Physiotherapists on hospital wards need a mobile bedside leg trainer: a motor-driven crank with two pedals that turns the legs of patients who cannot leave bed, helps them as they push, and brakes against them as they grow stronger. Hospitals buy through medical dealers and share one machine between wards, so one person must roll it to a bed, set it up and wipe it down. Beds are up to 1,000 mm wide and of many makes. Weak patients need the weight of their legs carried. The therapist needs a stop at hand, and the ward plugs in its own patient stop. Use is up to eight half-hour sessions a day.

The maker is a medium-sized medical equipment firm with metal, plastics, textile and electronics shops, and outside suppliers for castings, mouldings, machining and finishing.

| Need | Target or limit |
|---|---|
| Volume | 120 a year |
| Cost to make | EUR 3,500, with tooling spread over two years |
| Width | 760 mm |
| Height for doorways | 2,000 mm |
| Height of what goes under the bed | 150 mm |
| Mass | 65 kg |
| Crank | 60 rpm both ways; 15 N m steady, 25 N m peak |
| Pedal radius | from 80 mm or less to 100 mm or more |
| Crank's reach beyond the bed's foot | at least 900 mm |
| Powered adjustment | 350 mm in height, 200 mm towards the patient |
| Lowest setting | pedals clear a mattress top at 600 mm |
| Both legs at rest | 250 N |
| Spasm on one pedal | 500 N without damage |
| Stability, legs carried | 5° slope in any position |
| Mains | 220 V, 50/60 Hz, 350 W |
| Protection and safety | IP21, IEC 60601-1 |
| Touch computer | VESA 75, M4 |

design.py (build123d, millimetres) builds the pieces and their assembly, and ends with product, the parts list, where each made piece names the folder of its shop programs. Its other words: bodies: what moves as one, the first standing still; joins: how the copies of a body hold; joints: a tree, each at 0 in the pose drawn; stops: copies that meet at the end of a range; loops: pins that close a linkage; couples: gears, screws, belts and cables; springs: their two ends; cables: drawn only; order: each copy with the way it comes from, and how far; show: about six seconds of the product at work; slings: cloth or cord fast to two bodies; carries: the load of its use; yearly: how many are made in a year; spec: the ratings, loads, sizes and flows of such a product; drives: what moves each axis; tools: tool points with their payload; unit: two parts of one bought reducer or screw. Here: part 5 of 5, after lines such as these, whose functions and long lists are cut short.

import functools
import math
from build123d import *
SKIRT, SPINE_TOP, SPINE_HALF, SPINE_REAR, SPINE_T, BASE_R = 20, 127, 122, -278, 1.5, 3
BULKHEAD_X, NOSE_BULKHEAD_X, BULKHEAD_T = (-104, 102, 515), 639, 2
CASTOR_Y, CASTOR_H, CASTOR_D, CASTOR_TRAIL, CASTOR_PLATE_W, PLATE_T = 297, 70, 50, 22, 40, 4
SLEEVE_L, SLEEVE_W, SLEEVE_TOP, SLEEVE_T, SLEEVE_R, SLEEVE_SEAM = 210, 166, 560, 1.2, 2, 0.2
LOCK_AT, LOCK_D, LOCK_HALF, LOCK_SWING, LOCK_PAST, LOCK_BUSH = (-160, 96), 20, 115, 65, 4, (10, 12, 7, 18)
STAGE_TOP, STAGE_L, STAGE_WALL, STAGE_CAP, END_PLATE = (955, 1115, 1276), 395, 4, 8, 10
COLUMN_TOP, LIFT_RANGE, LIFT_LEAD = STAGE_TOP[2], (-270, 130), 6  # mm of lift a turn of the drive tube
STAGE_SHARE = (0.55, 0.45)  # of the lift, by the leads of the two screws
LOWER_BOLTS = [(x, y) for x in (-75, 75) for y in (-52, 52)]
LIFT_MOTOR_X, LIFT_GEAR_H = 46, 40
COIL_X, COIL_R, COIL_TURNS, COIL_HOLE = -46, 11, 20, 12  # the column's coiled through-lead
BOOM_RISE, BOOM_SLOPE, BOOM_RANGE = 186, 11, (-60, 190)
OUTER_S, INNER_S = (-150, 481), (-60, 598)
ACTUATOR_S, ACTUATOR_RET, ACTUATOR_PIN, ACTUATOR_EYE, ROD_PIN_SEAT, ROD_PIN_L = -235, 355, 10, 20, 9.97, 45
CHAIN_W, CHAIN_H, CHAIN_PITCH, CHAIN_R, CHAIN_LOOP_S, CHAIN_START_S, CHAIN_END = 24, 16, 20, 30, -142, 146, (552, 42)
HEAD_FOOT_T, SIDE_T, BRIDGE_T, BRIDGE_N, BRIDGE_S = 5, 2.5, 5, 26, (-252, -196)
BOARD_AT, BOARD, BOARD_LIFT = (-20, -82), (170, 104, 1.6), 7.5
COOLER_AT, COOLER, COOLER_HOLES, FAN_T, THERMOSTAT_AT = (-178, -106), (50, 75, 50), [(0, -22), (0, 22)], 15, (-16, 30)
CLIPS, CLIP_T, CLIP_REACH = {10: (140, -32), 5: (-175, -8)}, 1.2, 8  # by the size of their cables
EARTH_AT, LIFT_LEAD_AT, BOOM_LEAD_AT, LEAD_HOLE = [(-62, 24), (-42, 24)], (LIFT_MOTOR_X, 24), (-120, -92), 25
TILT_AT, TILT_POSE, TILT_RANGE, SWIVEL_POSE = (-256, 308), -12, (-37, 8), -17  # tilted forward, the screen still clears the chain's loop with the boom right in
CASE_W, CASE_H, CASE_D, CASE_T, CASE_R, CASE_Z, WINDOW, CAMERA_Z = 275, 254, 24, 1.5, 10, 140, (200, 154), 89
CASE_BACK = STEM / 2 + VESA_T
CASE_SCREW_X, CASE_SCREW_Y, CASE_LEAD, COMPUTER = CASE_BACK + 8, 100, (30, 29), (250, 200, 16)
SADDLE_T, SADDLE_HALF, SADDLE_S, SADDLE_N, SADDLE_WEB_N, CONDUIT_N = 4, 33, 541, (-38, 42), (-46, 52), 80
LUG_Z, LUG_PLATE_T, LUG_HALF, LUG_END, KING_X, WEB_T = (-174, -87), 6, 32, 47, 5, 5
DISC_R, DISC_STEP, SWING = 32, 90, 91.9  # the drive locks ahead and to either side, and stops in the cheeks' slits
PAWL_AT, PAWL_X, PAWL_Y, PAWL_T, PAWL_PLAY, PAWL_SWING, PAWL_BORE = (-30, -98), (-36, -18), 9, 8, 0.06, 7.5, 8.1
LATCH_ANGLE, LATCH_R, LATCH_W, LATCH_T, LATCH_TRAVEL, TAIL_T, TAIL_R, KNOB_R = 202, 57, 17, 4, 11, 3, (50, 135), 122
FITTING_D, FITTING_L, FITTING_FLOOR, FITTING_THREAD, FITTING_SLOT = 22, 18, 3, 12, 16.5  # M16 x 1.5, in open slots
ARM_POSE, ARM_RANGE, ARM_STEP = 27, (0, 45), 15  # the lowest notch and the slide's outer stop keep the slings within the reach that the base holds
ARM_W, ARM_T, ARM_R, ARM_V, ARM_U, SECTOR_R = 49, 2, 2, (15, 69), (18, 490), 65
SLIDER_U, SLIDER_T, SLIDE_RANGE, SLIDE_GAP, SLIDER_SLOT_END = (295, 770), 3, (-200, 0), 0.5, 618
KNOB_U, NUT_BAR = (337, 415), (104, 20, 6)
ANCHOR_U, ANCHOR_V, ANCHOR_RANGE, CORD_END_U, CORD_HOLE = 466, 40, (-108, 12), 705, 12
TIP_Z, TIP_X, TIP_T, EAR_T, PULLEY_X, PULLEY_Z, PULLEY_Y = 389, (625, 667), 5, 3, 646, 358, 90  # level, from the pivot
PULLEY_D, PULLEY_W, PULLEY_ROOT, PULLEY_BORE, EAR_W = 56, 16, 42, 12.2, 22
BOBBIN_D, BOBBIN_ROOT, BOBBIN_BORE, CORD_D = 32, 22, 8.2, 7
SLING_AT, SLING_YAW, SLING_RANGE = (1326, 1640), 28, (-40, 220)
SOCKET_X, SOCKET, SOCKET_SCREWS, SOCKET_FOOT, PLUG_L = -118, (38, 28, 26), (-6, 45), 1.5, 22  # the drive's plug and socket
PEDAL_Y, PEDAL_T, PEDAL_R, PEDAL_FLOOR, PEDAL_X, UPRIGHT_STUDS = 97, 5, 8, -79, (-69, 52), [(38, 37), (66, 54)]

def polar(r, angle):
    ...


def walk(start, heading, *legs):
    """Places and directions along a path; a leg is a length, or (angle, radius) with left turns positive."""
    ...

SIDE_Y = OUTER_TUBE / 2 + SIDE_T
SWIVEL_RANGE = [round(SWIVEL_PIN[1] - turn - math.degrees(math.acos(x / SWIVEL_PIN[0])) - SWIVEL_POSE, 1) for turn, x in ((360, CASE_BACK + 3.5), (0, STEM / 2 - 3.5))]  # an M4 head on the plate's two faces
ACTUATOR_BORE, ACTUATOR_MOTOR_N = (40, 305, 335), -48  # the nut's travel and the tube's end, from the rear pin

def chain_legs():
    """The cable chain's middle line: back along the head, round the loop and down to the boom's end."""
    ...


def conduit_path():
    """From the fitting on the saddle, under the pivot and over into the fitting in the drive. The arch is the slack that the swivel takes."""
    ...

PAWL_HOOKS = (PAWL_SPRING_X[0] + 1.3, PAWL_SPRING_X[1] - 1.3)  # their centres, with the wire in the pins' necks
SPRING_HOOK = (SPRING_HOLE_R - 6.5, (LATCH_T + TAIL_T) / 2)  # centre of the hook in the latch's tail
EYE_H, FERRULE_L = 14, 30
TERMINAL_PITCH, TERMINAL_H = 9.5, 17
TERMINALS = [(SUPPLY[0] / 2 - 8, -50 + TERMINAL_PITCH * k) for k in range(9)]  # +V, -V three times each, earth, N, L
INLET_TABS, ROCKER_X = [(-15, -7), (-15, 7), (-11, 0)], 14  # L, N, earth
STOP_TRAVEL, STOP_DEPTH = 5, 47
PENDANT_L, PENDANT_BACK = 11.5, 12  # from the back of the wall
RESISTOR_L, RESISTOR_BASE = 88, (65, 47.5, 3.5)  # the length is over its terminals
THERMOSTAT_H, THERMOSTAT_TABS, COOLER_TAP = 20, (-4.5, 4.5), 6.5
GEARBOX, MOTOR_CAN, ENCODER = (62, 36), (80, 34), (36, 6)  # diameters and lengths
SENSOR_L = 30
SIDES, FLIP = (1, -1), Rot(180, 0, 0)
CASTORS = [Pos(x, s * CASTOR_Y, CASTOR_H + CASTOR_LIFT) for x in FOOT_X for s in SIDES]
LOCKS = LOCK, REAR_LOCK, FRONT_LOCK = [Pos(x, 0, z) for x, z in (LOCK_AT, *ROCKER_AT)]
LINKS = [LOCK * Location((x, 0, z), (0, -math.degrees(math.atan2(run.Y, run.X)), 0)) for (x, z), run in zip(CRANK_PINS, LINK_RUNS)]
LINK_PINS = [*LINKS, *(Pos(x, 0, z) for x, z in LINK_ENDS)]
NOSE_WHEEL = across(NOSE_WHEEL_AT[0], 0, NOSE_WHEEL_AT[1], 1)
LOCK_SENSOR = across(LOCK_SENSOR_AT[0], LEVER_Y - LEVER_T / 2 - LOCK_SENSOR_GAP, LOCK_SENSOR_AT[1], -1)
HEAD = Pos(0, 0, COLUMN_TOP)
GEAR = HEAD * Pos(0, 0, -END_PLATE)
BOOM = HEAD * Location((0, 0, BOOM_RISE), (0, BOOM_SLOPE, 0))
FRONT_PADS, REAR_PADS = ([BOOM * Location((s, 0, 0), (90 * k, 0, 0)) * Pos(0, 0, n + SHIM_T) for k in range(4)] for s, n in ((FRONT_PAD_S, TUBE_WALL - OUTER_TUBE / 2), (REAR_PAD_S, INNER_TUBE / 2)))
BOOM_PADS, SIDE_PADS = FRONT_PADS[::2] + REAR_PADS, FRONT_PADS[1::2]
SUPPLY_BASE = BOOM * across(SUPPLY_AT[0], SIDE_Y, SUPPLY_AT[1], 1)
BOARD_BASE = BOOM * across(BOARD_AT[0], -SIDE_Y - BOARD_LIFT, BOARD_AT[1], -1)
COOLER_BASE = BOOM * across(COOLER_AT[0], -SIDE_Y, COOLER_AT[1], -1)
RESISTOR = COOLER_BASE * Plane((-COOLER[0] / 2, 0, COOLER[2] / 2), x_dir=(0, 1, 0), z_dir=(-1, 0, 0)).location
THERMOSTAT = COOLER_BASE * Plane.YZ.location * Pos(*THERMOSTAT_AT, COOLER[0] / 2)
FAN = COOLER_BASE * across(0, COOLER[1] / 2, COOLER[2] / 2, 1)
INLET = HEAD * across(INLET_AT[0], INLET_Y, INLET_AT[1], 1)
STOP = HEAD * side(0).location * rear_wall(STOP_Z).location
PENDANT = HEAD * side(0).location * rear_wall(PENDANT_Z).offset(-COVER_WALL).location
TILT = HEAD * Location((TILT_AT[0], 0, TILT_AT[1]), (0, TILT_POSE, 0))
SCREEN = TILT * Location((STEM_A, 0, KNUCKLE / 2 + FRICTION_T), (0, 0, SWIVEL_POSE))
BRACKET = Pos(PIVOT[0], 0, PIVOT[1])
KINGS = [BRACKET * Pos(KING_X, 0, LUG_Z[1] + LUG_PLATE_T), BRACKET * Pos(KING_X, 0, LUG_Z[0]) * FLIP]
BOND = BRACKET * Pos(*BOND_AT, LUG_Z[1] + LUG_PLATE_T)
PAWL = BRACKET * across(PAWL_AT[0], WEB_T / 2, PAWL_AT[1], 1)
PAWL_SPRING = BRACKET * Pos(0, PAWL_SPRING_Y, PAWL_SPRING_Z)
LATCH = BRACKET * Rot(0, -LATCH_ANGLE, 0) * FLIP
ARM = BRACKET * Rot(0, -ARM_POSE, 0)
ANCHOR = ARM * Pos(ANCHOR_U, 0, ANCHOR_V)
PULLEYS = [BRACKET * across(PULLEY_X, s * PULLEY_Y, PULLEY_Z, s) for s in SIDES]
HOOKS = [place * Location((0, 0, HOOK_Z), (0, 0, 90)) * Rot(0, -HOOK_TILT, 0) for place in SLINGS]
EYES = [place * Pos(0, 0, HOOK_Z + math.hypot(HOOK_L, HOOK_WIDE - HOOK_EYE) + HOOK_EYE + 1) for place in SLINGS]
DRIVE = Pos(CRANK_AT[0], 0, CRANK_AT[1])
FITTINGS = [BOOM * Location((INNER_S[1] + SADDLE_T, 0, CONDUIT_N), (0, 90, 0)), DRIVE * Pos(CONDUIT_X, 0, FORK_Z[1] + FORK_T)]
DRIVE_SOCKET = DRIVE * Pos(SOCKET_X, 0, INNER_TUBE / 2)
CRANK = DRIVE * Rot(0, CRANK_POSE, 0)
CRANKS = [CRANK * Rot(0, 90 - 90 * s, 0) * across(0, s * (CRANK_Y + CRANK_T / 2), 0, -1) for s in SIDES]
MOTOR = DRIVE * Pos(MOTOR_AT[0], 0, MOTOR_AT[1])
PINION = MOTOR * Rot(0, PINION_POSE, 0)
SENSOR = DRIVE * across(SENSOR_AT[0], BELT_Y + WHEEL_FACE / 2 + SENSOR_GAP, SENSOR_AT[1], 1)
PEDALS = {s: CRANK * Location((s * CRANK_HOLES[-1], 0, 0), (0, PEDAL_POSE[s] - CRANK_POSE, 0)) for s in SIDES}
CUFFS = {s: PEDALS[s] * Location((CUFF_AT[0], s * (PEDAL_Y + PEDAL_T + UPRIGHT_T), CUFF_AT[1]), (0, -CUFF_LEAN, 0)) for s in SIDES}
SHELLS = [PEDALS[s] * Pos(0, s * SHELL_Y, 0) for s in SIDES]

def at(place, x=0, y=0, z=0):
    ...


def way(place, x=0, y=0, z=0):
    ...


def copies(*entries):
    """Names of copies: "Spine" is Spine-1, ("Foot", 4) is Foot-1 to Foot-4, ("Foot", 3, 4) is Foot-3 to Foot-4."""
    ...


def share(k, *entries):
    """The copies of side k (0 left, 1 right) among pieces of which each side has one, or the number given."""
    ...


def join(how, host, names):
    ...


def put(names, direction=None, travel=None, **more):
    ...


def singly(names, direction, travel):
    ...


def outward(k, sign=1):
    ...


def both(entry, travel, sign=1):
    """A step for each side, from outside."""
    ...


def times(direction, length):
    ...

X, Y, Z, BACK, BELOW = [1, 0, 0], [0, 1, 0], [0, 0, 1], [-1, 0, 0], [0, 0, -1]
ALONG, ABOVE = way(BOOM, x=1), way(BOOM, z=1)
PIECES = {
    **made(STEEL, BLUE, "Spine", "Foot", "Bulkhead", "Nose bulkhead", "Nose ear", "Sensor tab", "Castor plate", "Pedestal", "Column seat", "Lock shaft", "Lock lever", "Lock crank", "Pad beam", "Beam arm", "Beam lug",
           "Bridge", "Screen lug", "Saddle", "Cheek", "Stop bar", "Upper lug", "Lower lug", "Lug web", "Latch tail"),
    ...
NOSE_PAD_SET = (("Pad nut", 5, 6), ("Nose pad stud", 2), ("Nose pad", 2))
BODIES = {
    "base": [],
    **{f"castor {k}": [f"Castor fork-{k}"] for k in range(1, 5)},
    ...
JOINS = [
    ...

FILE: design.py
    *([f"Castor nut-{k}", f"Castor plate-{k}", "weld"] for k in range(1, 5)),
    *(row for k in (0, 1) for row in join("press", f"Pedestal-{k + 1}", share(k, ("Sleeve nut", 6)))),
    *join("weld", "Lock shaft-1", copies("Lock crank", ("Lock lever", 2))),
    *join("weld", "Pad beam-1", copies(("Beam arm", 2), "Beam lug")),
    *join("weld", "Nose shaft-1", copies("Nose crank", ("Lock leg", 2))),
    *join("weld", "Front beam-1", copies(("Lock leg", 2))),
    *(row for k, hand in enumerate(("Left", "Right"))
      for row in join("weld", f"{hand} side plate-1", copies("Head foot", "Outer boom", "Bridge", "Handle bar", "Chain seat") + share(k, "Handle post", ("Head cover post", 2)))),
    *join("press", "Left side plate-1", copies(("Earth nut", 2))),
    *join("press", "Right side plate-1", copies(("Board standoff", 6), ("Plate nut", 2))),
    *join("snap", "Right side plate-1", copies(("Plate grommet", 2))),
    *join("snap", "Arm slider-1", copies(("Cord bush", 2))),
    ["Latch knob nut-1", "Latch tail-1", "press"],
    ["Screen lug-1", "Bridge-1", "weld"], ["Wiper-1", "Outer boom-1", "glue"],
    *join("press", "Outer boom-1", copies(("Boom pad", 2), ("Side pad", 2))),
    *join("press", "Inner boom-1", copies(("Boom pad", 3, 6), "Rod pin")),
    ["Boom plug-1", "Inner boom-1", "weld"], ["Inlet bracket-1", "Left side plate-1", "weld"], ["Mains inlet-1", "Inlet bracket-1", "snap"],
    ["Screen plate-1", "Screen stem-1", "weld"], ["Grommet-1", "Screen back-1", "snap"],
    ["Screen gasket-1", "Screen front-1", "glue"],
    *join("weld", "Saddle-1", copies(("Cheek", 2), "Upper lug", "Lower lug", "Lug web")),
    *join("weld", "Upper lug-1", copies(("Cheek", 2), "Lug web")),
    *join("weld", "Stop bar-1", copies(("Cheek", 2))),
    ["Lug web-1", "Lower lug-1", "weld"], ["Spring pin-1", "Pawl-1", "press"], ["Spring pin-2", "Lower lug-1", "press"],
    ["King bush-1", "Upper fork-1", "press"], ["King bush-2", "Lower fork-1", "press"], ["Drive plug-1", "Drive socket-1", "snap"],
    *join("snap", "Conduit-1", copies(("Conduit fitting", 2))),
    ["Left sector-1", "Sling arm-1", "weld"], ["Arm bush-1", "Left sector-1", "press"], ["Arm bush-2", "Sling arm-1", "press"],
    *join("weld", "Tip plate-1", copies("Arm slider", ("Pulley ear", 4))),
    *join("weld", "Drive post-1", copies("Drive beam", "Upper fork", "Lower fork", "Drive plate", "Drive cover post")),
    *join("weld", "Drive beam-1", copies("Drive plate", "Counter plate", ("Drive cover post", 2, 3))),
    *join("weld", "Drive plate-1", copies(("Drive cover post", 4, 6))),
    *join("press", "Crankshaft-1", copies(("Crank bearing inner", 2))),
    ["Shaft ring-1", "Left drive cover-1", "glue"], ["Shaft ring-2", "Right drive cover-1", "glue"],
    *(row for k, hand in enumerate(("Left", "Right")) for row in [
        *join("press", f"Upright-{k + 1}", share(k, ("Upright stud", 2))),
        *join("press", f"{hand} pedal plate-1", share(k, ("Sole nut", 4))),
        *join("press", f"{hand} cuff-1", share(k, ("Cuff nut", 2))),
        [f"{hand} cuff pad-1", f"{hand} cuff-1", "glue"], [f"{hand} calf strap-1", f"{hand} cuff pad-1", "sew"],
        *join("sew", f"Foot shell-{k + 1}", share(k, ("Foot strap", 2), "Heel strap", "Ring tab")),
        *join("linked", f"Snap hook-{k + 1}", share(k, ("D-ring", 2), "Cord eye"))]),  # each hem of a sling is box-stitched on itself round its D-ring
]


def joint(name, kind, on, moves, place, axis, limits=None, **more):
    return {"name": name, "type": kind, "on": on, "moves": moves, "at": at(place), "axis": axis, **({"range": list(limits)} if limits else {}), **more}


CORD_LEAVES = [BRACKET * Pos(TIP_X[1], s * PULLEY_Y, TIP_Z - CORD_D / 2 - 1) for s in SIDES]

ARM_UP = {"latch": LATCH_TRAVEL, "arm": ARM_RANGE[1]}
SLINGS_UP = {"left sling": SLING_RANGE[0], "right sling": SLING_RANGE[0]}
CUFFS_ASIDE = {"crank": 75, "left pedal": -75, "right pedal": -75}
JOINTS = [
    # Lift and boom run only while their key on the screen is held, and stop on a rise of current. At its lowest the head stays 25 clear of the middle stage.
    joint("lift", "slide", "base", "head", HEAD, Z, LIFT_RANGE),
    joint("middle stage", "slide", "base", "middle stage", Pos(0, 0, STAGE_TOP[1]), Z, (round(v * STAGE_SHARE[0], 3) for v in LIFT_RANGE)),
    joint("lift tube", "hinge", "head", "lift tube", GEAR, Z),
    joint("boom", "slide", "head", "boom", BOOM * Pos(OUTER_S[1], 0, 0), ALONG, BOOM_RANGE),
    joint("pawl", "hinge", "boom", "pawl", PAWL * Pos(0, 0, PAWL_Y - WEB_T / 2), Y, (0, PAWL_SWING)),
    joint("drive swivel", "hinge", "boom", "drive", KINGS[0], Z, (-SWING, SWING), holds_by=["Pawl-1", "Lower fork-1"], after={**ARM_UP, "pawl": PAWL_SWING}),
    joint("crank", "hinge", "drive", "crank", DRIVE, Y),
    joint("pinion", "hinge", "drive", "pinion", MOTOR, Y),
    *(joint(f"{hand} pedal", "hinge", "crank", f"{hand} pedal", PEDALS[s] * Pos(0, s * PEDAL_Y, 0), Y, holds_by="load", after=ARM_UP) for s, hand in zip(SIDES, ("left", "right"))),
    joint("latch", "slide", "boom", "latch", LATCH * Pos(LATCH_R, 0, 0), way(LATCH, x=1), (0, LATCH_TRAVEL)),
    joint("arm", "hinge", "boom", "arm", BRACKET, [0, -1, 0], ARM_RANGE, after={"latch": LATCH_TRAVEL, **SLINGS_UP}, holds_by=["Latch bar-1", "Sling arm-1"]),
    joint("arm slide", "slide", "arm", "slider", ARM * Pos(KNOB_U[1], 0, ANCHOR_V), way(ARM, x=1), SLIDE_RANGE, holds_by=["Nut bar-1", "Arm slider-1"], after={**ARM_UP, **CUFFS_ASIDE, "cord anchor": ANCHOR_RANGE[0] / 2}),
    joint("cord anchor", "slide", "arm", "anchor", ANCHOR, way(ARM, x=1), ANCHOR_RANGE, holds_by=["Bobbin-1", "Sling arm-1"]),
    *(joint(f"{hand} pulley", "hinge", "slider", f"{hand} pulley", place, Y) for place, hand in zip(PULLEYS, ("left", "right"))),
    *(joint(f"{hand} sling", "cord", "slider", f"{hand} sling", place, BELOW, SLING_RANGE, holds_by="load") for place, hand in zip(CORD_LEAVES, ("left", "right"))),
    joint("screen tilt", "hinge", "head", "knuckle", TILT, Y, TILT_RANGE, holds_by=["Tilt lining-1", "Screen lug-1"]),
    joint("screen swivel", "hinge", "knuckle", "screen", SCREEN, way(SCREEN, z=1), SWIVEL_RANGE, holds_by=["Swivel disc spring-1", "Swivel bolt-1"]),
    joint("stop button", "slide", "head", "stop button", STOP, way(STOP, z=-1), (0, STOP_TRAVEL), holds_by=["Stop button-1", "Stop body-1"]),
    # At each end of the lock shaft, two disc springs clamp the spine's wall between bush and ring; the friction keeps the pads up.
    joint("foot bar", "hinge", "base", "lock", LOCK, Y, (0, LOCK_SWING), holds_by=["Lock disc spring-2", "Lock screw-1"]),
    *(joint(name, "hinge", "lock", name, place, Y) for name, place in zip(("toggle", "lock rod"), LINKS)),
    *(joint(name, "hinge", "base", name, place, Y) for name, place in zip(("rear lock", "front lock"), LOCKS[1:])),
    joint("nose wheel", "hinge", "base", "nose wheel", NOSE_WHEEL, Y),
    *(joint(f"castor {k}", "hinge", "base", f"castor {k}", place, Z) for k, place in enumerate(CASTORS, 1)),
    *(joint(f"wheel {k}", "hinge", f"castor {k}", f"wheel {k}", place * Pos(CASTOR_TRAIL, 0, CASTOR_D / 2 - CASTOR_H), Y) for k, place in enumerate(CASTORS, 1)),
]

ROD_TILT = 7.8  # the lock's rod goes in from under the nose, through the bulkheads


def lock_pads(*numbers):
    return [put(share(k, *names), BELOW, 30) for names in (["Pad nut"], ["Lock pad stud", "Lock pad"]) for k in numbers]


ORDER = [
    put(copies("Spine")),
    *(put([f"Foot-{k + 1}"], outward(k % 2), 30) for k in range(4)),
    put(copies("Nose ear", "Sensor tab"), BELOW, 130), put(share(1, "Nose ear"), BELOW, 130), put(copies(("Bulkhead", 3), "Nose bulkhead"), BELOW, 130),
    *(step for k in range(1, 5) for step in [
        {"group": f"Castor seat {k}", "steps": [put([f"Castor plate-{k}"]), put([f"Castor nut-{k}"], Z, 20)]}, put([f"@Castor seat {k}"], BELOW, 130)]),
    *(step for k in (0, 1) for step in [
        {"group": f"pedestal {k + 1}", "steps": [put(share(k, "Pedestal")), put(share(k, ("Sleeve nut", 6)), times(X, -SIDES[k]), 10)]}, put([f"@pedestal {k + 1}"], Z, 30)]),
    put(copies("Column seat"), Z, 30),
    {"group": "lock", "steps": [put(copies("Lock shaft")), put(copies("Lock crank"), Y, 130), *both("Lock lever", 70)]},
    {"group": "rear lock", "steps": [put(copies("Pad beam")), put(copies(("Beam arm", 2)), X, 20), put(copies("Beam lug"), Z, 20), *lock_pads(0, 1)]},
    {"group": "front lock", "steps": [put(copies("Nose shaft")), put(copies("Nose crank"), Y, 130), *both("Lock leg", 70), put(copies("Front beam"), Z, 40), *lock_pads(2, 3),
                                      put(copies(NOSE_PAD_SET[0]), BELOW, 30), *(put(share(k, "Nose pad stud", "Nose pad"), BELOW, 30) for k in (0, 1))]},
    *(put([name], path=[times(Y, shift), times(BELOW, 110)]) for name, shift in (("Lock sensor nut-1", 10), ("Lock sensor-1", -32), ("Lock sensor nut-2", -20))),
    *(put(share(k, "Lock bush"), path=[times(outward(k % 2), 20), times(BELOW, 100)]) for k in range(6)),
    *(put(share(k, "Lock ring"), path=[times(outward(k, -1), 20), times(BELOW, 100)]) for k in (0, 1)),
    put(["@lock"], BELOW, 280, turn={"at": at(LOCK), "axis": Y, "angle": LOCK_SWING - 5}),
    put(copies("Lock rod"), way(LINKS[1] * Rot(0, ROD_TILT, 0), x=1), 950, turn={"at": at(LINKS[1], x=120), "axis": Y, "angle": ROD_TILT}), put(copies("Toggle link"), BELOW, 100),
    {"group": "nose wheel", "steps": [put(copies("Nose wheel")), put(copies("Nose wheel sleeve"), Y, 20)]},
    put(["@nose wheel"], BELOW, 60), *(put(copies(name), path=[times(Y, shift), times(BELOW, 50)]) for name, shift in (("Nose wheel bolt", 48), ("Nose wheel nut", -20))),
    put(["@rear lock", "@front lock"], BELOW, 120),
    *(put(share(k, "Lock disc spring"), path=[times(outward(k // 2), 35), times(BELOW, 100)]) for k in range(4)),
    *(put(share(k, "Lock screw"), path=[times(outward(k % 2), 35), times(BELOW, 100)]) for k in range(6)),
    *(put(share(k, "Lock rod screw"), path=[times(outward(1), 30), times(X, shift), times(BELOW, 120)]) for k, shift in enumerate((5, 5, 35, 35))),
    put(copies("Foot bar"), BACK, 40), *both("Foot bar end", 20), *both("Foot bar screw", 100),
    *(put([f"Castor {part}-{k}" for part in ("head", "fork", "wheel")], BELOW, 90) for k in range(1, 5)),
    put(copies("Column outer", "Column middle", "Column inner", "Lift motor", "Lift tube"), Z, 30),
    *(put([f"Column bolt-{k}"], path=[times(BELOW, 45), [-x / 2, 0, 0], [0, 2 * y, 0]]) for k, (x, y) in enumerate(LOWER_BOLTS, 1)),
    *both("Sleeve half", 100),
    put(copies(("Sleeve screw", 6)), X, 20), put(copies(("Sleeve screw", 7, 12)), BACK, 20),

    {"group": "left plate", "steps": [put(copies("Left side plate")), put(copies(("Earth nut", 2)), outward(1), 10)]},
    {"group": "right plate", "steps": [put(copies("Right side plate")), put(copies(("Board standoff", 6), ("Plate nut", 2)), Y, 20)]},
    {"group": "head frame", "steps": [
        put(copies("Outer boom")), put(["@left plate"], Y, 20), put(["@right plate"], outward(1), 20), put(copies("Head foot"), BELOW, 20), put(copies("Handle bar"), Y, 130),
        *both("Handle post", 20), *both(("Head cover post", 2), 20), put(copies("Bridge", "Chain seat"), ABOVE, 30), put(copies("Screen lug"), ABOVE, 20), put(copies("Inlet bracket"), Y, 20),
        *(put([f"{kind} {part}-{k}"], path=[way(place, z=10), times(ALONG, 50)]) for kind, places in (("Side", SIDE_PADS), ("Boom", BOOM_PADS[:2])) for k, place in enumerate(places, 1) for part in ("shim", "pad"))]},
    put(["@head frame"], Z, 30), put(copies(("Column bolt", 5, 8)), Z, 30),
    {"group": "inner boom", "steps": [
        put(copies("Inner boom")), put(copies("Boom plug"), ALONG, 30), *(put([f"Boom {part}-{k}"], way(place, z=1), 10) for k, place in enumerate(REAR_PADS, 3) for part in ("shim", "pad")),
        put(copies("Actuator", "Actuator rod"), times(ALONG, -1), 280), put(copies("Rod pin"), Y, 50)]},
    put(["@inner boom"], times(ALONG, -1), 900),
    put(copies(("Actuator spacer", 2)), times(ALONG, -1), 50), put(copies("Actuator bolt"), outward(1), 80), put(copies("Actuator nut"), Y, 30),
    put(copies("Wiper"), ALONG, 140),
    {"group": "bracket", "steps": [
        put(copies("Saddle")), put(copies("Lug web"), X, 20), put(copies("Upper lug"), X, 100), put(copies("Lower lug"), BELOW, 20), put(copies(("Cheek", 2)), ABOVE, 120),
        put(copies("Stop bar"), X, 60), put(copies(("Spring pin", 2, 2)), BELOW, 20), *(put([name], path=[times(Z, 8), times(X, 100)]) for name in ("Earth lug-3", "Bond screw-1"))]},
    put(["@bracket"], ALONG, 90), put(copies(("Saddle screw", 4)), ALONG, 130),
    put(copies("Pawl"), BELOW, 100), put(copies("Pawl screw"), outward(1), 50), *singly(copies("Pawl sleeve", "Pawl washer", "Pawl nut", "Spring pin", "Pawl spring"), Y, 40),

    {"group": "crankshaft", "steps": [
        put(copies("Crankshaft")), put(copies("Crank bearing outer", "Crank bearing inner"), outward(1), 90), put(share(1, "Crank bearing outer", "Crank bearing inner"), Y, 60)]},
    {"group": "drive", "steps": [
        put(copies("Drive beam")), put(copies("Drive post"), BACK, 20), put(copies("Upper fork"), Z, 20), put(copies("Lower fork"), BACK, 20),
        put(copies("Drive plate"), outward(1), 20), put(copies("Counter plate"), Y, 20), *both(("Drive cover post", 3), 20),
        put(copies("King bush"), BELOW, 20), put(copies(("King bush", 2, 2)), Z, 20), put(copies("Drive socket"), Z, 40), put(copies(("Socket screw", 2)), Z, 40),
        put(copies("Index sensor"), outward(1), 40), put(copies("Sensor nut"), path=[times(Y, 30), times(Z, 40)]),
        put(copies("Cartridge"), Y, 70), put(copies(("Cartridge screw", 4)), Y, 50), put(["@crankshaft"], Y, 150), put(copies("Bore circlip"), Y, 50),
        put(copies("Crank motor", "Motor shaft"), Y, 100), put(copies(("Motor washer", 4)), outward(1), 50), put(copies(("Motor screw", 4)), outward(1), 50),
        put(copies("Key"), way(CRANK, x=1), 60), put(copies("Belt wheel"), outward(1), 70), put(copies("Wheel set screw"), way(CRANK, x=1), 60),
        put(copies("Pinion"), outward(1), 40), put(copies("Pinion set screw"), way(PINION, x=1), 20), put(copies("Belt"), in_place="wound")]},  # with the motor slack, the endless belt is looped over the pinion and slid onto the wheel
    put(["@drive"], X, 120), *singly(copies("King sleeve", "King washer", "Upper king bolt"), Z, 160), *singly(share(1, "King sleeve", "King washer") + copies("Lower king bolt"), BELOW, 30),
    {"group": "conduit", "steps": [  # it comes with the leads and their plugs in it
        put(copies("Conduit")), put(copies("Conduit fitting"), times(ALONG, -1), 20), put(share(1, "Conduit fitting"), BELOW, 20)]},
    put(["@conduit"], ABOVE, 160), put(copies("Conduit nut"), path=[times(ALONG, -12), times(ABOVE, 120)]), put(share(1, "Conduit nut"), path=[times(BELOW, 5), times(Y, 70)]),
    put(copies("Drive plug"), path=[times(BACK, 18), times(Y, 70)]),
    put(copies("Left drive cover"), Y, 100), put(copies("Right drive cover"), outward(1), 100), *both(("Drive cover screw", 3), 40), *both("Shaft ring", 30),
    *both("Crank", 30), *both("Crank washer", 10), *both("Crank bolt", 30),
    *(put(share(k, "Crank screw"), way(CRANKS[k], x=-1), 20) for k in (0, 1)),
    *(step for k, hand in enumerate(("Left", "Right")) for step in [
        {"group": f"{hand} upright", "steps": [put(share(k, "Upright")), put(share(k, ("Upright stud", 2)), outward(k), 30)]},
        {"group": f"{hand} shell", "steps": [
            put(share(k, "Foot shell")), put(share(k, "Heel ring"), way(SHELLS[k], x=1), 20), put(share(k, "Ring tab"), in_place="wound"), put(share(k, ("Foot strap", 2), "Heel strap"), in_place="threaded")]},
        {"group": f"{hand} pedal", "steps": [
            put(share(k, "Pedal hub")), *(put([f"Pedal bearing {part}-{2 * k + n}" for part in ("outer", "inner")], outward(k, sign), 20) for n, sign in ((1, -1), (2, 1))),
            put(share(k, "Pedal axle"), outward(k, -1), 40),
            put(share(k, "Axle circlip"), outward(k), 10), put(copies(f"{hand} pedal plate"), outward(k), 20), put(share(k, ("Sole nut", 4)), way(SHELLS[k], z=-1), 10),
            put(share(k, ("Hub screw", 4)), outward(k), 30),
            put([f"@{hand} upright"], outward(k), 30), put(share(k, ("Upright nut", 2)), outward(k, -1), 20),
            put(copies(f"{hand} cuff"), outward(k), 20), put(share(k, ("Cuff nut", 2)), outward(k), 10), put(share(k, ("Cuff washer", 2)), outward(k, -1), 10), put(share(k, ("Cuff screw", 2)), outward(k, -1), 20),
            put(copies(f"{hand} cuff pad"), way(CUFFS[SIDES[k]], z=1), 170), put(copies(f"{hand} calf strap"), in_place="threaded"),
            put([f"@{hand} shell"], outward(k), 130), put(share(k, "Sole"), way(SHELLS[k], x=-1), 300), put(share(k, ("Sole screw", 4)), way(SHELLS[k], z=1), 30)]},
        put([f"@{hand} pedal"], outward(k), 30), put(share(k, "Axle screw"), way(CRANKS[k], y=1), 20)]),

    put(copies("Supply", "Terminal cover"), Y, 80),
    *(put([f"Supply screw-{k}"], outward(1), 80) for k in range(1, 5)),
    put(copies(("Earth lug", 2)), Y, 50), put(copies(("Earth screw", 2)), Y, 60), put(copies("Mains inlet", "Mains rocker"), Y, 50),
    {"group": "cooler", "steps": [
        put(copies("Cooler", "Cooler fan")), put(copies("Thermostat"), way(THERMOSTAT, z=1), 20), put(copies("Brake resistor"), way(RESISTOR, z=1), 20), put(copies(("Resistor screw", 4)), way(RESISTOR, z=1), 40)]},
    put(["@cooler"], outward(1), 80), put(copies(("Cooler screw", 2)), Y, 80),
    put(copies(("Plate grommet", 2), "Drive lead clip", "Screen lead clip"), outward(1), 80), put(copies("Controller board"), outward(1), 70),
    put(copies(("Board screw", 6), ("Clip screw", 2)), outward(1), 70),
    {"group": "left head cover", "steps": [
        put(copies("Left head cover")), put(copies("Stop body", "Stop button"), way(STOP, z=1), 30),
        put(copies("Stop nut"), path=[way(STOP, z=-20), times(outward(1), 70)]), put(copies("Stop contacts"), path=[way(STOP, z=-10), times(outward(1), 70)]),
        put(copies("Pendant socket"), path=[way(PENDANT, z=-15), times(outward(1), 70)]), *singly(copies("Pendant nut", "Pendant plug"), way(PENDANT, z=1), 20)]},
    put(["@left head cover"], Y, 110), put(copies("Right head cover"), outward(1), 110), *both(("Head cover screw", 2), 30), *both("Handle", 20), *both(("Handle screw", 2), 80),
    put(copies("Cable chain"), in_place="threaded"), put(copies(("Chain screw", 2)), ABOVE, 80), put(copies(("Chain foot screw", 2)), ABOVE, 150),

    {"group": "screen", "steps": [
        put(copies("Screen stem")), put(copies("Screen plate"), way(SCREEN, x=1), 20), put(copies("Screen back"), way(SCREEN, x=1), 20), put(copies("Grommet"), way(SCREEN, x=-1), 20),
        put(copies("Touch computer", "Touch glass"), way(SCREEN, x=1), 40), put(copies(("Computer screw", 4)), way(SCREEN, x=-1), 30),
        put(copies("Screen gasket"), way(SCREEN, x=1), 10), put(copies("Screen front"), way(SCREEN, x=1), 40),
        put(copies(("Case screw", 2)), way(SCREEN, z=1), 20), put(copies(("Case screw", 3, 4)), way(SCREEN, z=-1), 20),
        put(copies("Swivel washer"), way(SCREEN, z=-1), 10), put(copies("Knuckle"), way(SCREEN, z=-1), 20), put(copies("Swivel disc spring"), way(SCREEN, z=-1), 20),
        put(copies("Swivel bolt"), way(SCREEN, z=-1), 60), put(copies("Swivel stop screw"), way(SCREEN, z=1), 20)]},
    put(["@screen"], way(TILT, z=1), 60), put(copies("Tilt lining"), way(TILT, x=-1), 40), put(copies("Tilt bolt"), outward(1), 60),
    *singly(copies("Tilt washer", ("Tilt disc spring", 2), "Tilt nut", "Tilt stop screw"), Y, 30),

    *({"group": f"pulley {k + 1}", "steps": [put(share(k, "Cord pulley")), put(share(k, "Pulley sleeve"), Y, 20)]} for k in (0, 1)),
    {"group": "slider", "steps": [
        put(copies("Arm slider")), put(copies("Tip plate"), Z, 20), put(copies(("Pulley ear", 4)), BELOW, 20), *both("Cord bush", 10), *singly(["@pulley 1", "@pulley 2"], BELOW, 60),
        *both("Pulley bolt", 50), *(put(share(k, "Pulley nut"), path=[times(outward(k, -1), 20), times(BELOW, 60)]) for k in (0, 1))]},
    {"group": "arm", "steps": [
        put(copies("Sling arm")), put(copies("Left sector"), Y, 10), *both("Arm bush", 20), put(copies("Latch spring"), way(LATCH, x=1), 120), put(copies("Pivot sleeve"), Y, 80),
        put(["@slider"], way(ARM, x=1), 280), put(copies("Nut bar"), way(ARM, z=-1), 70), *(put(share(k, "Clamp knob", "Clamp knob stud"), way(ARM, z=1), 30) for k in (0, 1)),
        put(copies("Anchor spacer"), way(ARM, z=-1), 50), put(copies("Anchor rod"), Y, 140), *both("Bobbin", 50),
        *(put(share(k, "Anchor knob", "Anchor knob bush"), outward(k), 40) for k in (0, 1))]},
    put(["@arm"], Z, 200), put(copies("Pivot bolt"), outward(1), 100), put(copies("Pivot nut"), Y, 40),
    {"group": "latch tail", "steps": [put(copies("Latch tail")), put(copies("Latch knob nut"), way(LATCH, z=-1), 10)]},
    put(copies("Latch bar"), Y, 90), put(["@latch tail"], path=[way(LATCH, x=25), way(LATCH, z=100)]), put(copies(("Latch screw", 2)), way(LATCH, z=1), 20),
    put(copies("Latch knob", "Latch knob stud"), way(LATCH, z=1), 20),
    *(step for k in (0, 1) for step in [
        {"group": f"sling {k + 1}", "steps": [
            put(share(k, "Snap hook")), put(share(k, "Cord eye"), along=f"Snap hook-{k + 1}"),
            *(put([name], path=[times(Z, 13), way(HOOKS[k], x=30)]) for name in share(k, ("D-ring", 2))[::-1]),
            put(share(k, "Snap gate"), way(HOOKS[k], x=1), 20), put(share(k, "Sling"), in_place="threaded")]},
        put([f"@sling {k + 1}"], X, 300)]),
]

# Sockets on the controller board, from its middle
SOCKETS = {"supply": (62, -40), "lift": (-14, -42), "boom": (-50, -42), "crank": (72, 8), "sensors": (66, 40), "screen": (-68, 36),
           "resistor": (-76, -24), "fan": (-76, -36), "stop": (-77, 10), "pendant": (-77, 26), "lock": (79, 24)}


def socket(name):
    x, y = SOCKETS[name]
    return ("head", at(BOARD_BASE, x, y, BOARD[2] + 8))


def cable(d, finish, *points):
    return {"d": d, "finish": finish, "through": [list(p) for p in points]}


def via(body, place, *points):
    return [(body, at(place, *p)) for p in points]


def terminal(k):
    x, y = TERMINALS[k]
    return via("head", SUPPLY_BASE, (x + 25, y, TERMINAL_H + 1), (x + 3, y, TERMINAL_H + 1))


def through_chain(y):
    """Out of the head and along the chain."""
    start, legs = chain_legs()
    lower, loop, upper = ([(p.X, y, p.Y) for p, _ in leg] for leg in walk(start, 180, *legs))
    return [*via("head", BOOM, (172, y, 50), (150, y, start[1]), (0, y, start[1]), *loop), *via("boom", BOOM, (CHAIN_END[0] - 40, y, CHAIN_END[1] + 4.4), upper[1])]


def clipped(d, shift=0):
    s, n = CLIPS[d]
    return via("head", BOOM, *[(s + shift, -SIDE_Y - CLIP_T - d / 2, n + k) for k in (-7, 7)])


def to_drive(y):
    """Through the clip, the chain and the conduit to the plug in the drive."""
    *bends, drop = [[(p.X, y, p.Y) for p, _ in leg[1:]] for leg in conduit_path()]
    return [*clipped(10, 0.8 * y), *via("head", BOOM, (152, -40 + y, 5), (190, -36 + y, 30), (190, y - 6, 36)), *through_chain(y),
            *via("boom", BOOM, (567, y, 51), (576, y, CONDUIT_N - 7), (INNER_S[1] - 10, y, CONDUIT_N)), *via("boom", BRACKET, *(p for leg in bends[:-1] for p in leg)),
            *via("drive", BRACKET, *bends[-1], *drop), *via("drive", FITTINGS[1], (0, y, -FITTING_THREAD), (12, y, -FITTING_THREAD - 6)),
            *via("drive", MOTOR, (8, y, 37), (34, y, 22), (42, y, -20)), *via("drive", DRIVE_SOCKET, (-PLUG_L, y, SOCKET[2] / 2))]


def from_socket(y):
    return via("drive", DRIVE_SOCKET, *[(SOCKET[0] + x, y, SOCKET[2] / 2) for x in (0, 8)])


def to_rear_wall(name, shift):
    """From a socket of the board, under the cooler and round the side plates."""
    return [socket(name), *via("head", BOOM, (-114, -60 - shift, -84), (-116, -62 - shift, -135)), *via("head", HEAD, (-150, -54 - shift, 42), (-205, -40 - shift, 38), (-226 - shift, -10, 48))]


def earth(k, x, z):
    return via("head", HEAD, (EARTH_AT[k][0] + x, SIDE_Y + 1.5, EARTH_AT[k][1] + z))


def coiled():
    """Up the inside of the column, by quarter turns."""
    low, high, steps = SLEEVE_TOP + END_PLATE + 25, COLUMN_TOP - END_PLATE - 25, 4 * COIL_TURNS
    return [(("base", "middle stage", "head")[3 * k // (steps + 1)], at(Pos(COIL_X, 0, low + (high - low) * k / steps), *polar(COIL_R, 90 * k))) for k in range(steps + 1)]


def cord(k):
    """Knotted in the slider, round the bobbin, over the pulley and down to the sling."""
    s, y, r, groove = SIDES[k], (ARM_W + PULLEY_W) / 2, (BOBBIN_ROOT + CORD_D) / 2, (PULLEY_ROOT + CORD_D) / 2
    return cable(CORD_D, "white fabric", *via("slider", ARM, (CORD_END_U, s * 12, ANCHOR_V), (CORD_END_U - 1, s * (y - 7), ANCHOR_V), (CORD_END_U - 40, s * y, ANCHOR_V + 1)),
                 *via("anchor", ANCHOR, *[(u, s * y, v) for u, v in (polar(r, a) for a in (90, 135, 180, 225, 270))], (60, s * (y + 12), 2 - r)),
                 *via("slider", PULLEYS[k] * Rot(90 * s, 0, 0), *[(x, 0, z) for x, z in (polar(groove, a) for a in (130, 90))]),
                 ("slider", at(CORD_LEAVES[k])), (("left sling", "right sling")[k], at(EYES[k], z=EYE_H - 6 + FERRULE_L), BELOW))


# Electrics
# 220 V mains: inlet with switch and 4 A fuse to the supply's L and N; earth to its own screw on the head frame.
# The inlet stays on the frame when a cover is taken off, and its earth lead has the most slack of the three.
# A second earth screw serves the supply and, through the chain, the bracket. Column and base are bonded by the column's bolts, on masked faces.
# 24 V, 14.6 A: supply to socket J1 by 2 x 2.5 mm2, then the 10 A fuse F1. Each thin lead has a resettable fuse of its own. No two sockets take the same plug, but for the two stops'.
# The drive rail lies behind relay K1, which closes once a resistor has charged it. Lift and boom are barred while the crank runs.
# Stop button (socket J5) and patient's stop (socket J10) lie in series in two channels: one opens K1 and the charging, the other shuts all bridges by gates, and the controller reads it.
# 5 V, 1 A: converter U1 on the board, for the microcontroller U2, the Hall sensors and the encoder.
# 12 V, 0.5 A: converter U15 on the drive rail, for the gate drivers.
# Each motor has four 60 V, 3 mohm MOSFETs, switched synchronously by two gate drivers, and a shunt in its lead with an amplifier that reads both ways.
# Crank motor, 24 V, 8 A, 13 A peak: U3, U4, socket J7, 2 x 1.5 mm2 through chain and conduit to the drive's plug. It has no brake; it brakes into the chopper.
# At peak torque the controller slows the crank, so that the machine draws no more than 350 W from the mains.
# When it senses a spasm, it stops the crank and reverses it.
# Encoder and index sensor: socket J8, a screened lead to the same plug.
# Lift, 24 V, 5 A, and its Hall sensors: U7, U8, socket J2. Boom, 24 V, 2.5 A, and its Hall sensors: U11, U12, socket J3. Both screws lock themselves.
# Lock sensor, 24 V: socket J12, by the column's coiled through-lead. Unless it reports the lock past centre, the crank is barred, the boom runs only inward and the screen warns; a broken lead reads as unlocked.
# Brake resistor, 10 ohm, 73 W at 27 V, behind its thermostat: chopper Q1, socket J4. The cooler's fan, 24 V, 1 W: socket J11; it blows down to the vents.
# Touch computer, 24 V, 0.5 A, and its serial link: socket J6. The supply has its own fan, and vents under it.
CABLES = [
    *(cable(2.5, colour, *via("head", INLET, (x, y, -32), (x + 12, y, -40 + 3 * k)), *via("head", HEAD, (80, 44 + 3 * k, 42 - 3 * k)), *terminal(8 - k))
      for k, (colour, (x, y)) in enumerate(zip(("brown plastic", "blue plastic"), INLET_TABS))),
    cable(2.5, "#9acd32 plastic", *via("head", INLET, (*INLET_TABS[2], -32), (-19, 0, -42), (-36, -2, -38)), *via("head", HEAD, (-38, 66, 50), (-52, 74, 60), (-64, 62, 64), (-60, 42, 56), (-58, 32, 42)), *earth(0, 2, 5)),
    cable(2.5, "#9acd32 plastic", *earth(1, 4, -3), *via("head", HEAD, (0, 36, 20), (90, 38, 22), (132, 44, 60)), *terminal(6)),
    cable(2.5, "#9acd32 plastic", *earth(1, 5, 0), *via("head", HEAD, (0, 32, 24), (90, 32, 30)), *via("head", BOOM, (160, 32, -90), (180, 32, -50), (186, 32, 28), (190, 12, 36)), *through_chain(7.5),
          *via("boom", BOOM, (570, 14, 48), (INNER_S[1] - 8, 20, 58), (INNER_S[1] + SADDLE_T + 2, 21, 58)), *via("boom", BOND, (1, 5, 1))),
    *(cable(3.5, colour, *terminal(n)[::-1], *via("head", HEAD, (150 - 5 * k, 40, 72), (146 - 5 * k, 0, 58), (130 - 5 * k, -48, 56)), socket("supply")) for k, (colour, n) in enumerate((("red plastic", 2), ("black plastic", 3)))),
    cable(6, "black rubber", *via("head", GEAR, (LIFT_MOTOR_X, 0, 8)), *via("head", HEAD, (LIFT_MOTOR_X, -6, 16), (LIFT_LEAD_AT[0], -SIDE_Y, LIFT_LEAD_AT[1]), (36, -46, 26), (0, -54, 40)), socket("lift")),
    cable(5, "black rubber", *via("head", BOOM, (ACTUATOR_S + 50, 0, ACTUATOR_MOTOR_N - 22), (-165, -2, -92), (-128, -12, -92), (BOOM_LEAD_AT[0], -SIDE_Y, BOOM_LEAD_AT[1]), (-116, -42, -102), (-100, -54, -122)), socket("boom")),
    cable(2.5, "white plastic", socket("resistor"), *via("head", THERMOSTAT, (THERMOSTAT_TABS[1] + 4, 0, THERMOSTAT_H + 14), (THERMOSTAT_TABS[1], 0, THERMOSTAT_H))),
    cable(2.5, "white plastic", *via("head", THERMOSTAT, (THERMOSTAT_TABS[0], 0, THERMOSTAT_H), (-14, 0, THERMOSTAT_H + 4)), *via("head", COOLER_BASE, (34, -38, 46), (10, -36, 53), (-20, -42, 50)),
          *via("head", RESISTOR, (-RESISTOR_L / 2 - 5, -12, 8), (-RESISTOR_L / 2, 0, 12))),
    cable(2.5, "white plastic", *via("head", RESISTOR, (RESISTOR_L / 2, 0, 12), (RESISTOR_L / 2 + 4, -12, 12)), *via("head", COOLER_BASE, (-30, 38, 52), (0, 30, 53), (34, 22, 52), (66, 8, 40)), socket("resistor")),
    cable(2, "black plastic", *via("head", FAN, (COOLER[0] / 2, -20, FAN_T / 2), (COOLER[0] / 2 + 10, -20, FAN_T / 2)), *via("head", COOLER_BASE, (56, 16, 46), (70, -6, 36)), socket("fan")),
    cable(4, "grey plastic", *to_rear_wall("stop", 0), *via("head", HEAD, (-224, 24, 66), (-216, 42, 92)), *via("head", STOP, (0, 12, -STOP_DEPTH))),
    cable(4, "grey plastic", *to_rear_wall("pendant", 5), *via("head", PENDANT, (-4, 0, -PENDANT_BACK - 26), (0, 0, -PENDANT_BACK))),
    cable(5, "black rubber", socket("screen"), *via("head", BOOM, (-130, -56, -48), (-166, -40, -40)), *clipped(5),
          *via("head", BOOM, (-168, -42, 14), (-158, -62, 28), (-180, -70, 32), (-200, -48, 38), (-210, -26, 41), (-219, -6, 43), (-221, 0, 56)),  # slack for the swivel
          *via("head", HEAD, (-199, 18, 294), (-186, 28, 320)),
          *via("screen", SCREEN, (14, CASE_LEAD[0], 2), (-2, CASE_LEAD[0], 18), (CASE_BACK, *CASE_LEAD), (CASE_BACK + 10, CASE_LEAD[0], CASE_Z - COMPUTER[1] / 2))),
    cable(5.5, "black rubber", socket("crank"), *via("head", BOOM, (100, -52, -70), (128, -38, -58)), *to_drive(-2.9)),
    cable(4.5, "grey plastic", socket("sensors"), *via("head", BOOM, (100, -48, -56), (134, -40, -60)), *to_drive(2.9)),
    cable(5.5, "black rubber", *from_socket(7), *via("drive", MOTOR, (138, 20, -14), (118, 32, 0), (MOTOR_CAN[0] / 2, 32, 0))),
    cable(4.5, "grey plastic", *from_socket(0), *via("drive", MOTOR, (140, 14, -6), (120, 44, 8), (60, 53.5, 4), (ENCODER[0] / 2, 53, 0))),
    cable(3, "grey plastic", *from_socket(-7), *via("drive", SENSOR, (-28, 0, SENSOR_L + 6), (-8, 0, SENSOR_L + 10), (0, 0, SENSOR_L))),
    cable(3, "grey plastic", *via("base", LOCK_SENSOR, (0, 0, SENSOR_L), (2, 0, SENSOR_L + 8), (14, 0, SENSOR_L + 13), (28, 6, SENSOR_L + 2)),
          *via("base", Location(), (-190, 42, 117), (-140, 52, 114), (BULKHEAD_X[0], 56, 96), (-70, 42, 100), (COIL_X, 15, SPINE_TOP), (COIL_X, 0, 300), (COIL_X, 0, SLEEVE_TOP - 30), (COIL_X, 0, SLEEVE_TOP + END_PLATE)),
          *coiled(), *via("head", GEAR, (COIL_X, 0, 0), (COIL_X, 0, END_PLATE + HEAD_FOOT_T)),
          *via("head", HEAD, (-32, 0, 22), (20, -4, 30), (40, -14, 30), (LIFT_LEAD_AT[0], -SIDE_Y, LIFT_LEAD_AT[1] + 6), (46, -50, 38), (54, -66, 75), (52, -62, 110)), socket("lock")),
    cord(0), cord(1),
]

product = {
    "name": "Bedside active-passive limb trainer",
    "yearly": 120,
    "pieces": PIECES,
    "bodies": BODIES,
    "joins": JOINS,
    "joints": JOINTS,
    "stops": [
        *({"joint": "foot bar", "at": v, "between": ["Lock lever-1", "Spine-1"]} for v in (0, LOCK_SWING)),
        *({"joint": "pawl", "at": v, "between": ["Pawl-1", "Lower lug-1"]} for v in (0, PAWL_SWING)),
        *({"joint": "drive swivel", "at": s * SWING, "between": ["Upper fork-1", f"Cheek-{k}"]} for k, s in enumerate(SIDES, 1)),
        *({"joint": "arm", "at": v, "between": ["Left sector-1", "Stop bar-1"]} for v in ARM_RANGE),
        *({"joint": "screen swivel", "at": v, "between": ["Screen plate-1", "Swivel stop screw-1"]} for v in SWIVEL_RANGE),
        *({"joint": "screen tilt", "at": v, "between": ["Tilt stop screw-1", "Screen lug-1"]} for v in TILT_RANGE),
    ],

    "loops": [{"between": pair, "at": at(place), "axis": Y} for pair, place in zip((["toggle", "rear lock"], ["lock rod", "front lock"]), LINK_PINS[2:])],
    "couples": [
        {"follows": "middle stage", "drive": "lift", "ratio": STAGE_SHARE[0], "between": ["Column middle-1", "Column inner-1"], "unit": True},
        {"follows": "lift tube", "drive": "lift", "ratio": 360 / LIFT_LEAD, "between": ["Lift tube-1", "Lift motor-1"], "unit": True},
        {"follows": "pinion", "drive": "crank", "between": ["Pinion-1", "Belt wheel-1"], "belt": "Belt-1"},
    ],
    "drives": [
        {"joint": "lift", "by": ["Column outer-1", "Column inner-1"], "rated": 4000, "peak": 4000, "speed": 13},
        {"joint": "boom", "by": ["Actuator-1", "Actuator rod-1"], "rated": 1500, "peak": 1500, "speed": 12},
        {"joint": "crank", "by": ["Crank motor-1", "Motor shaft-1"], "rated": 15, "peak": 25, "speed": 360},
    ],
    "tools": [{"on": "Crankshaft-1", "at": at(DRIVE), "payload_kg": 25}],
    "slings": [["Cable chain-1", "head", "boom"], ["Conduit-1", "boom", "drive"]],
    "springs": [
        {"copy": "Latch spring-1", "from": ["boom", at(BRACKET)], "to": ["latch", at(LATCH, SPRING_HOOK[0], 0, SPRING_HOOK[1])]},
        {"copy": "Pawl spring-1", "from": ["boom", at(PAWL_SPRING, PAWL_HOOKS[1])], "to": ["pawl", at(PAWL_SPRING, PAWL_HOOKS[0])]},
    ],
    "cables": CABLES,
    "order": ORDER,
    "carries": [{"on": ["Sole-1", "Sole-2"], "newtons": 250}, {"on": ["Tip plate-1"], "newtons": 250}],  # both legs, on the pedals or in the slings
    "show": [
        {"move": {"lift": -200, "screen swivel": -40}, "seconds": 1.5},
        {"move": {"boom": 120}, "seconds": 1},
        {"move": {"crank": 720, "left pedal": -720, "right pedal": -720}, "seconds": 4, "steady": True},
    ],
    "spec": {
        "size": [None, 752, 1880],
        "grams": 58500,
        "volts": 220, "watts": 350, "ip": 21,
        "loads": [{"on": "Pedal axle-1", "newtons": 500, "way": BACK}, {"joint": "crank", "newton_metres": 25}, {"on": "Tip plate-1", "newtons": 250, "way": BELOW}],  # a spasm, the peak torque, both legs in the slings
        "mates": [["Screen plate-1", "VESA 75"]],
    },
}
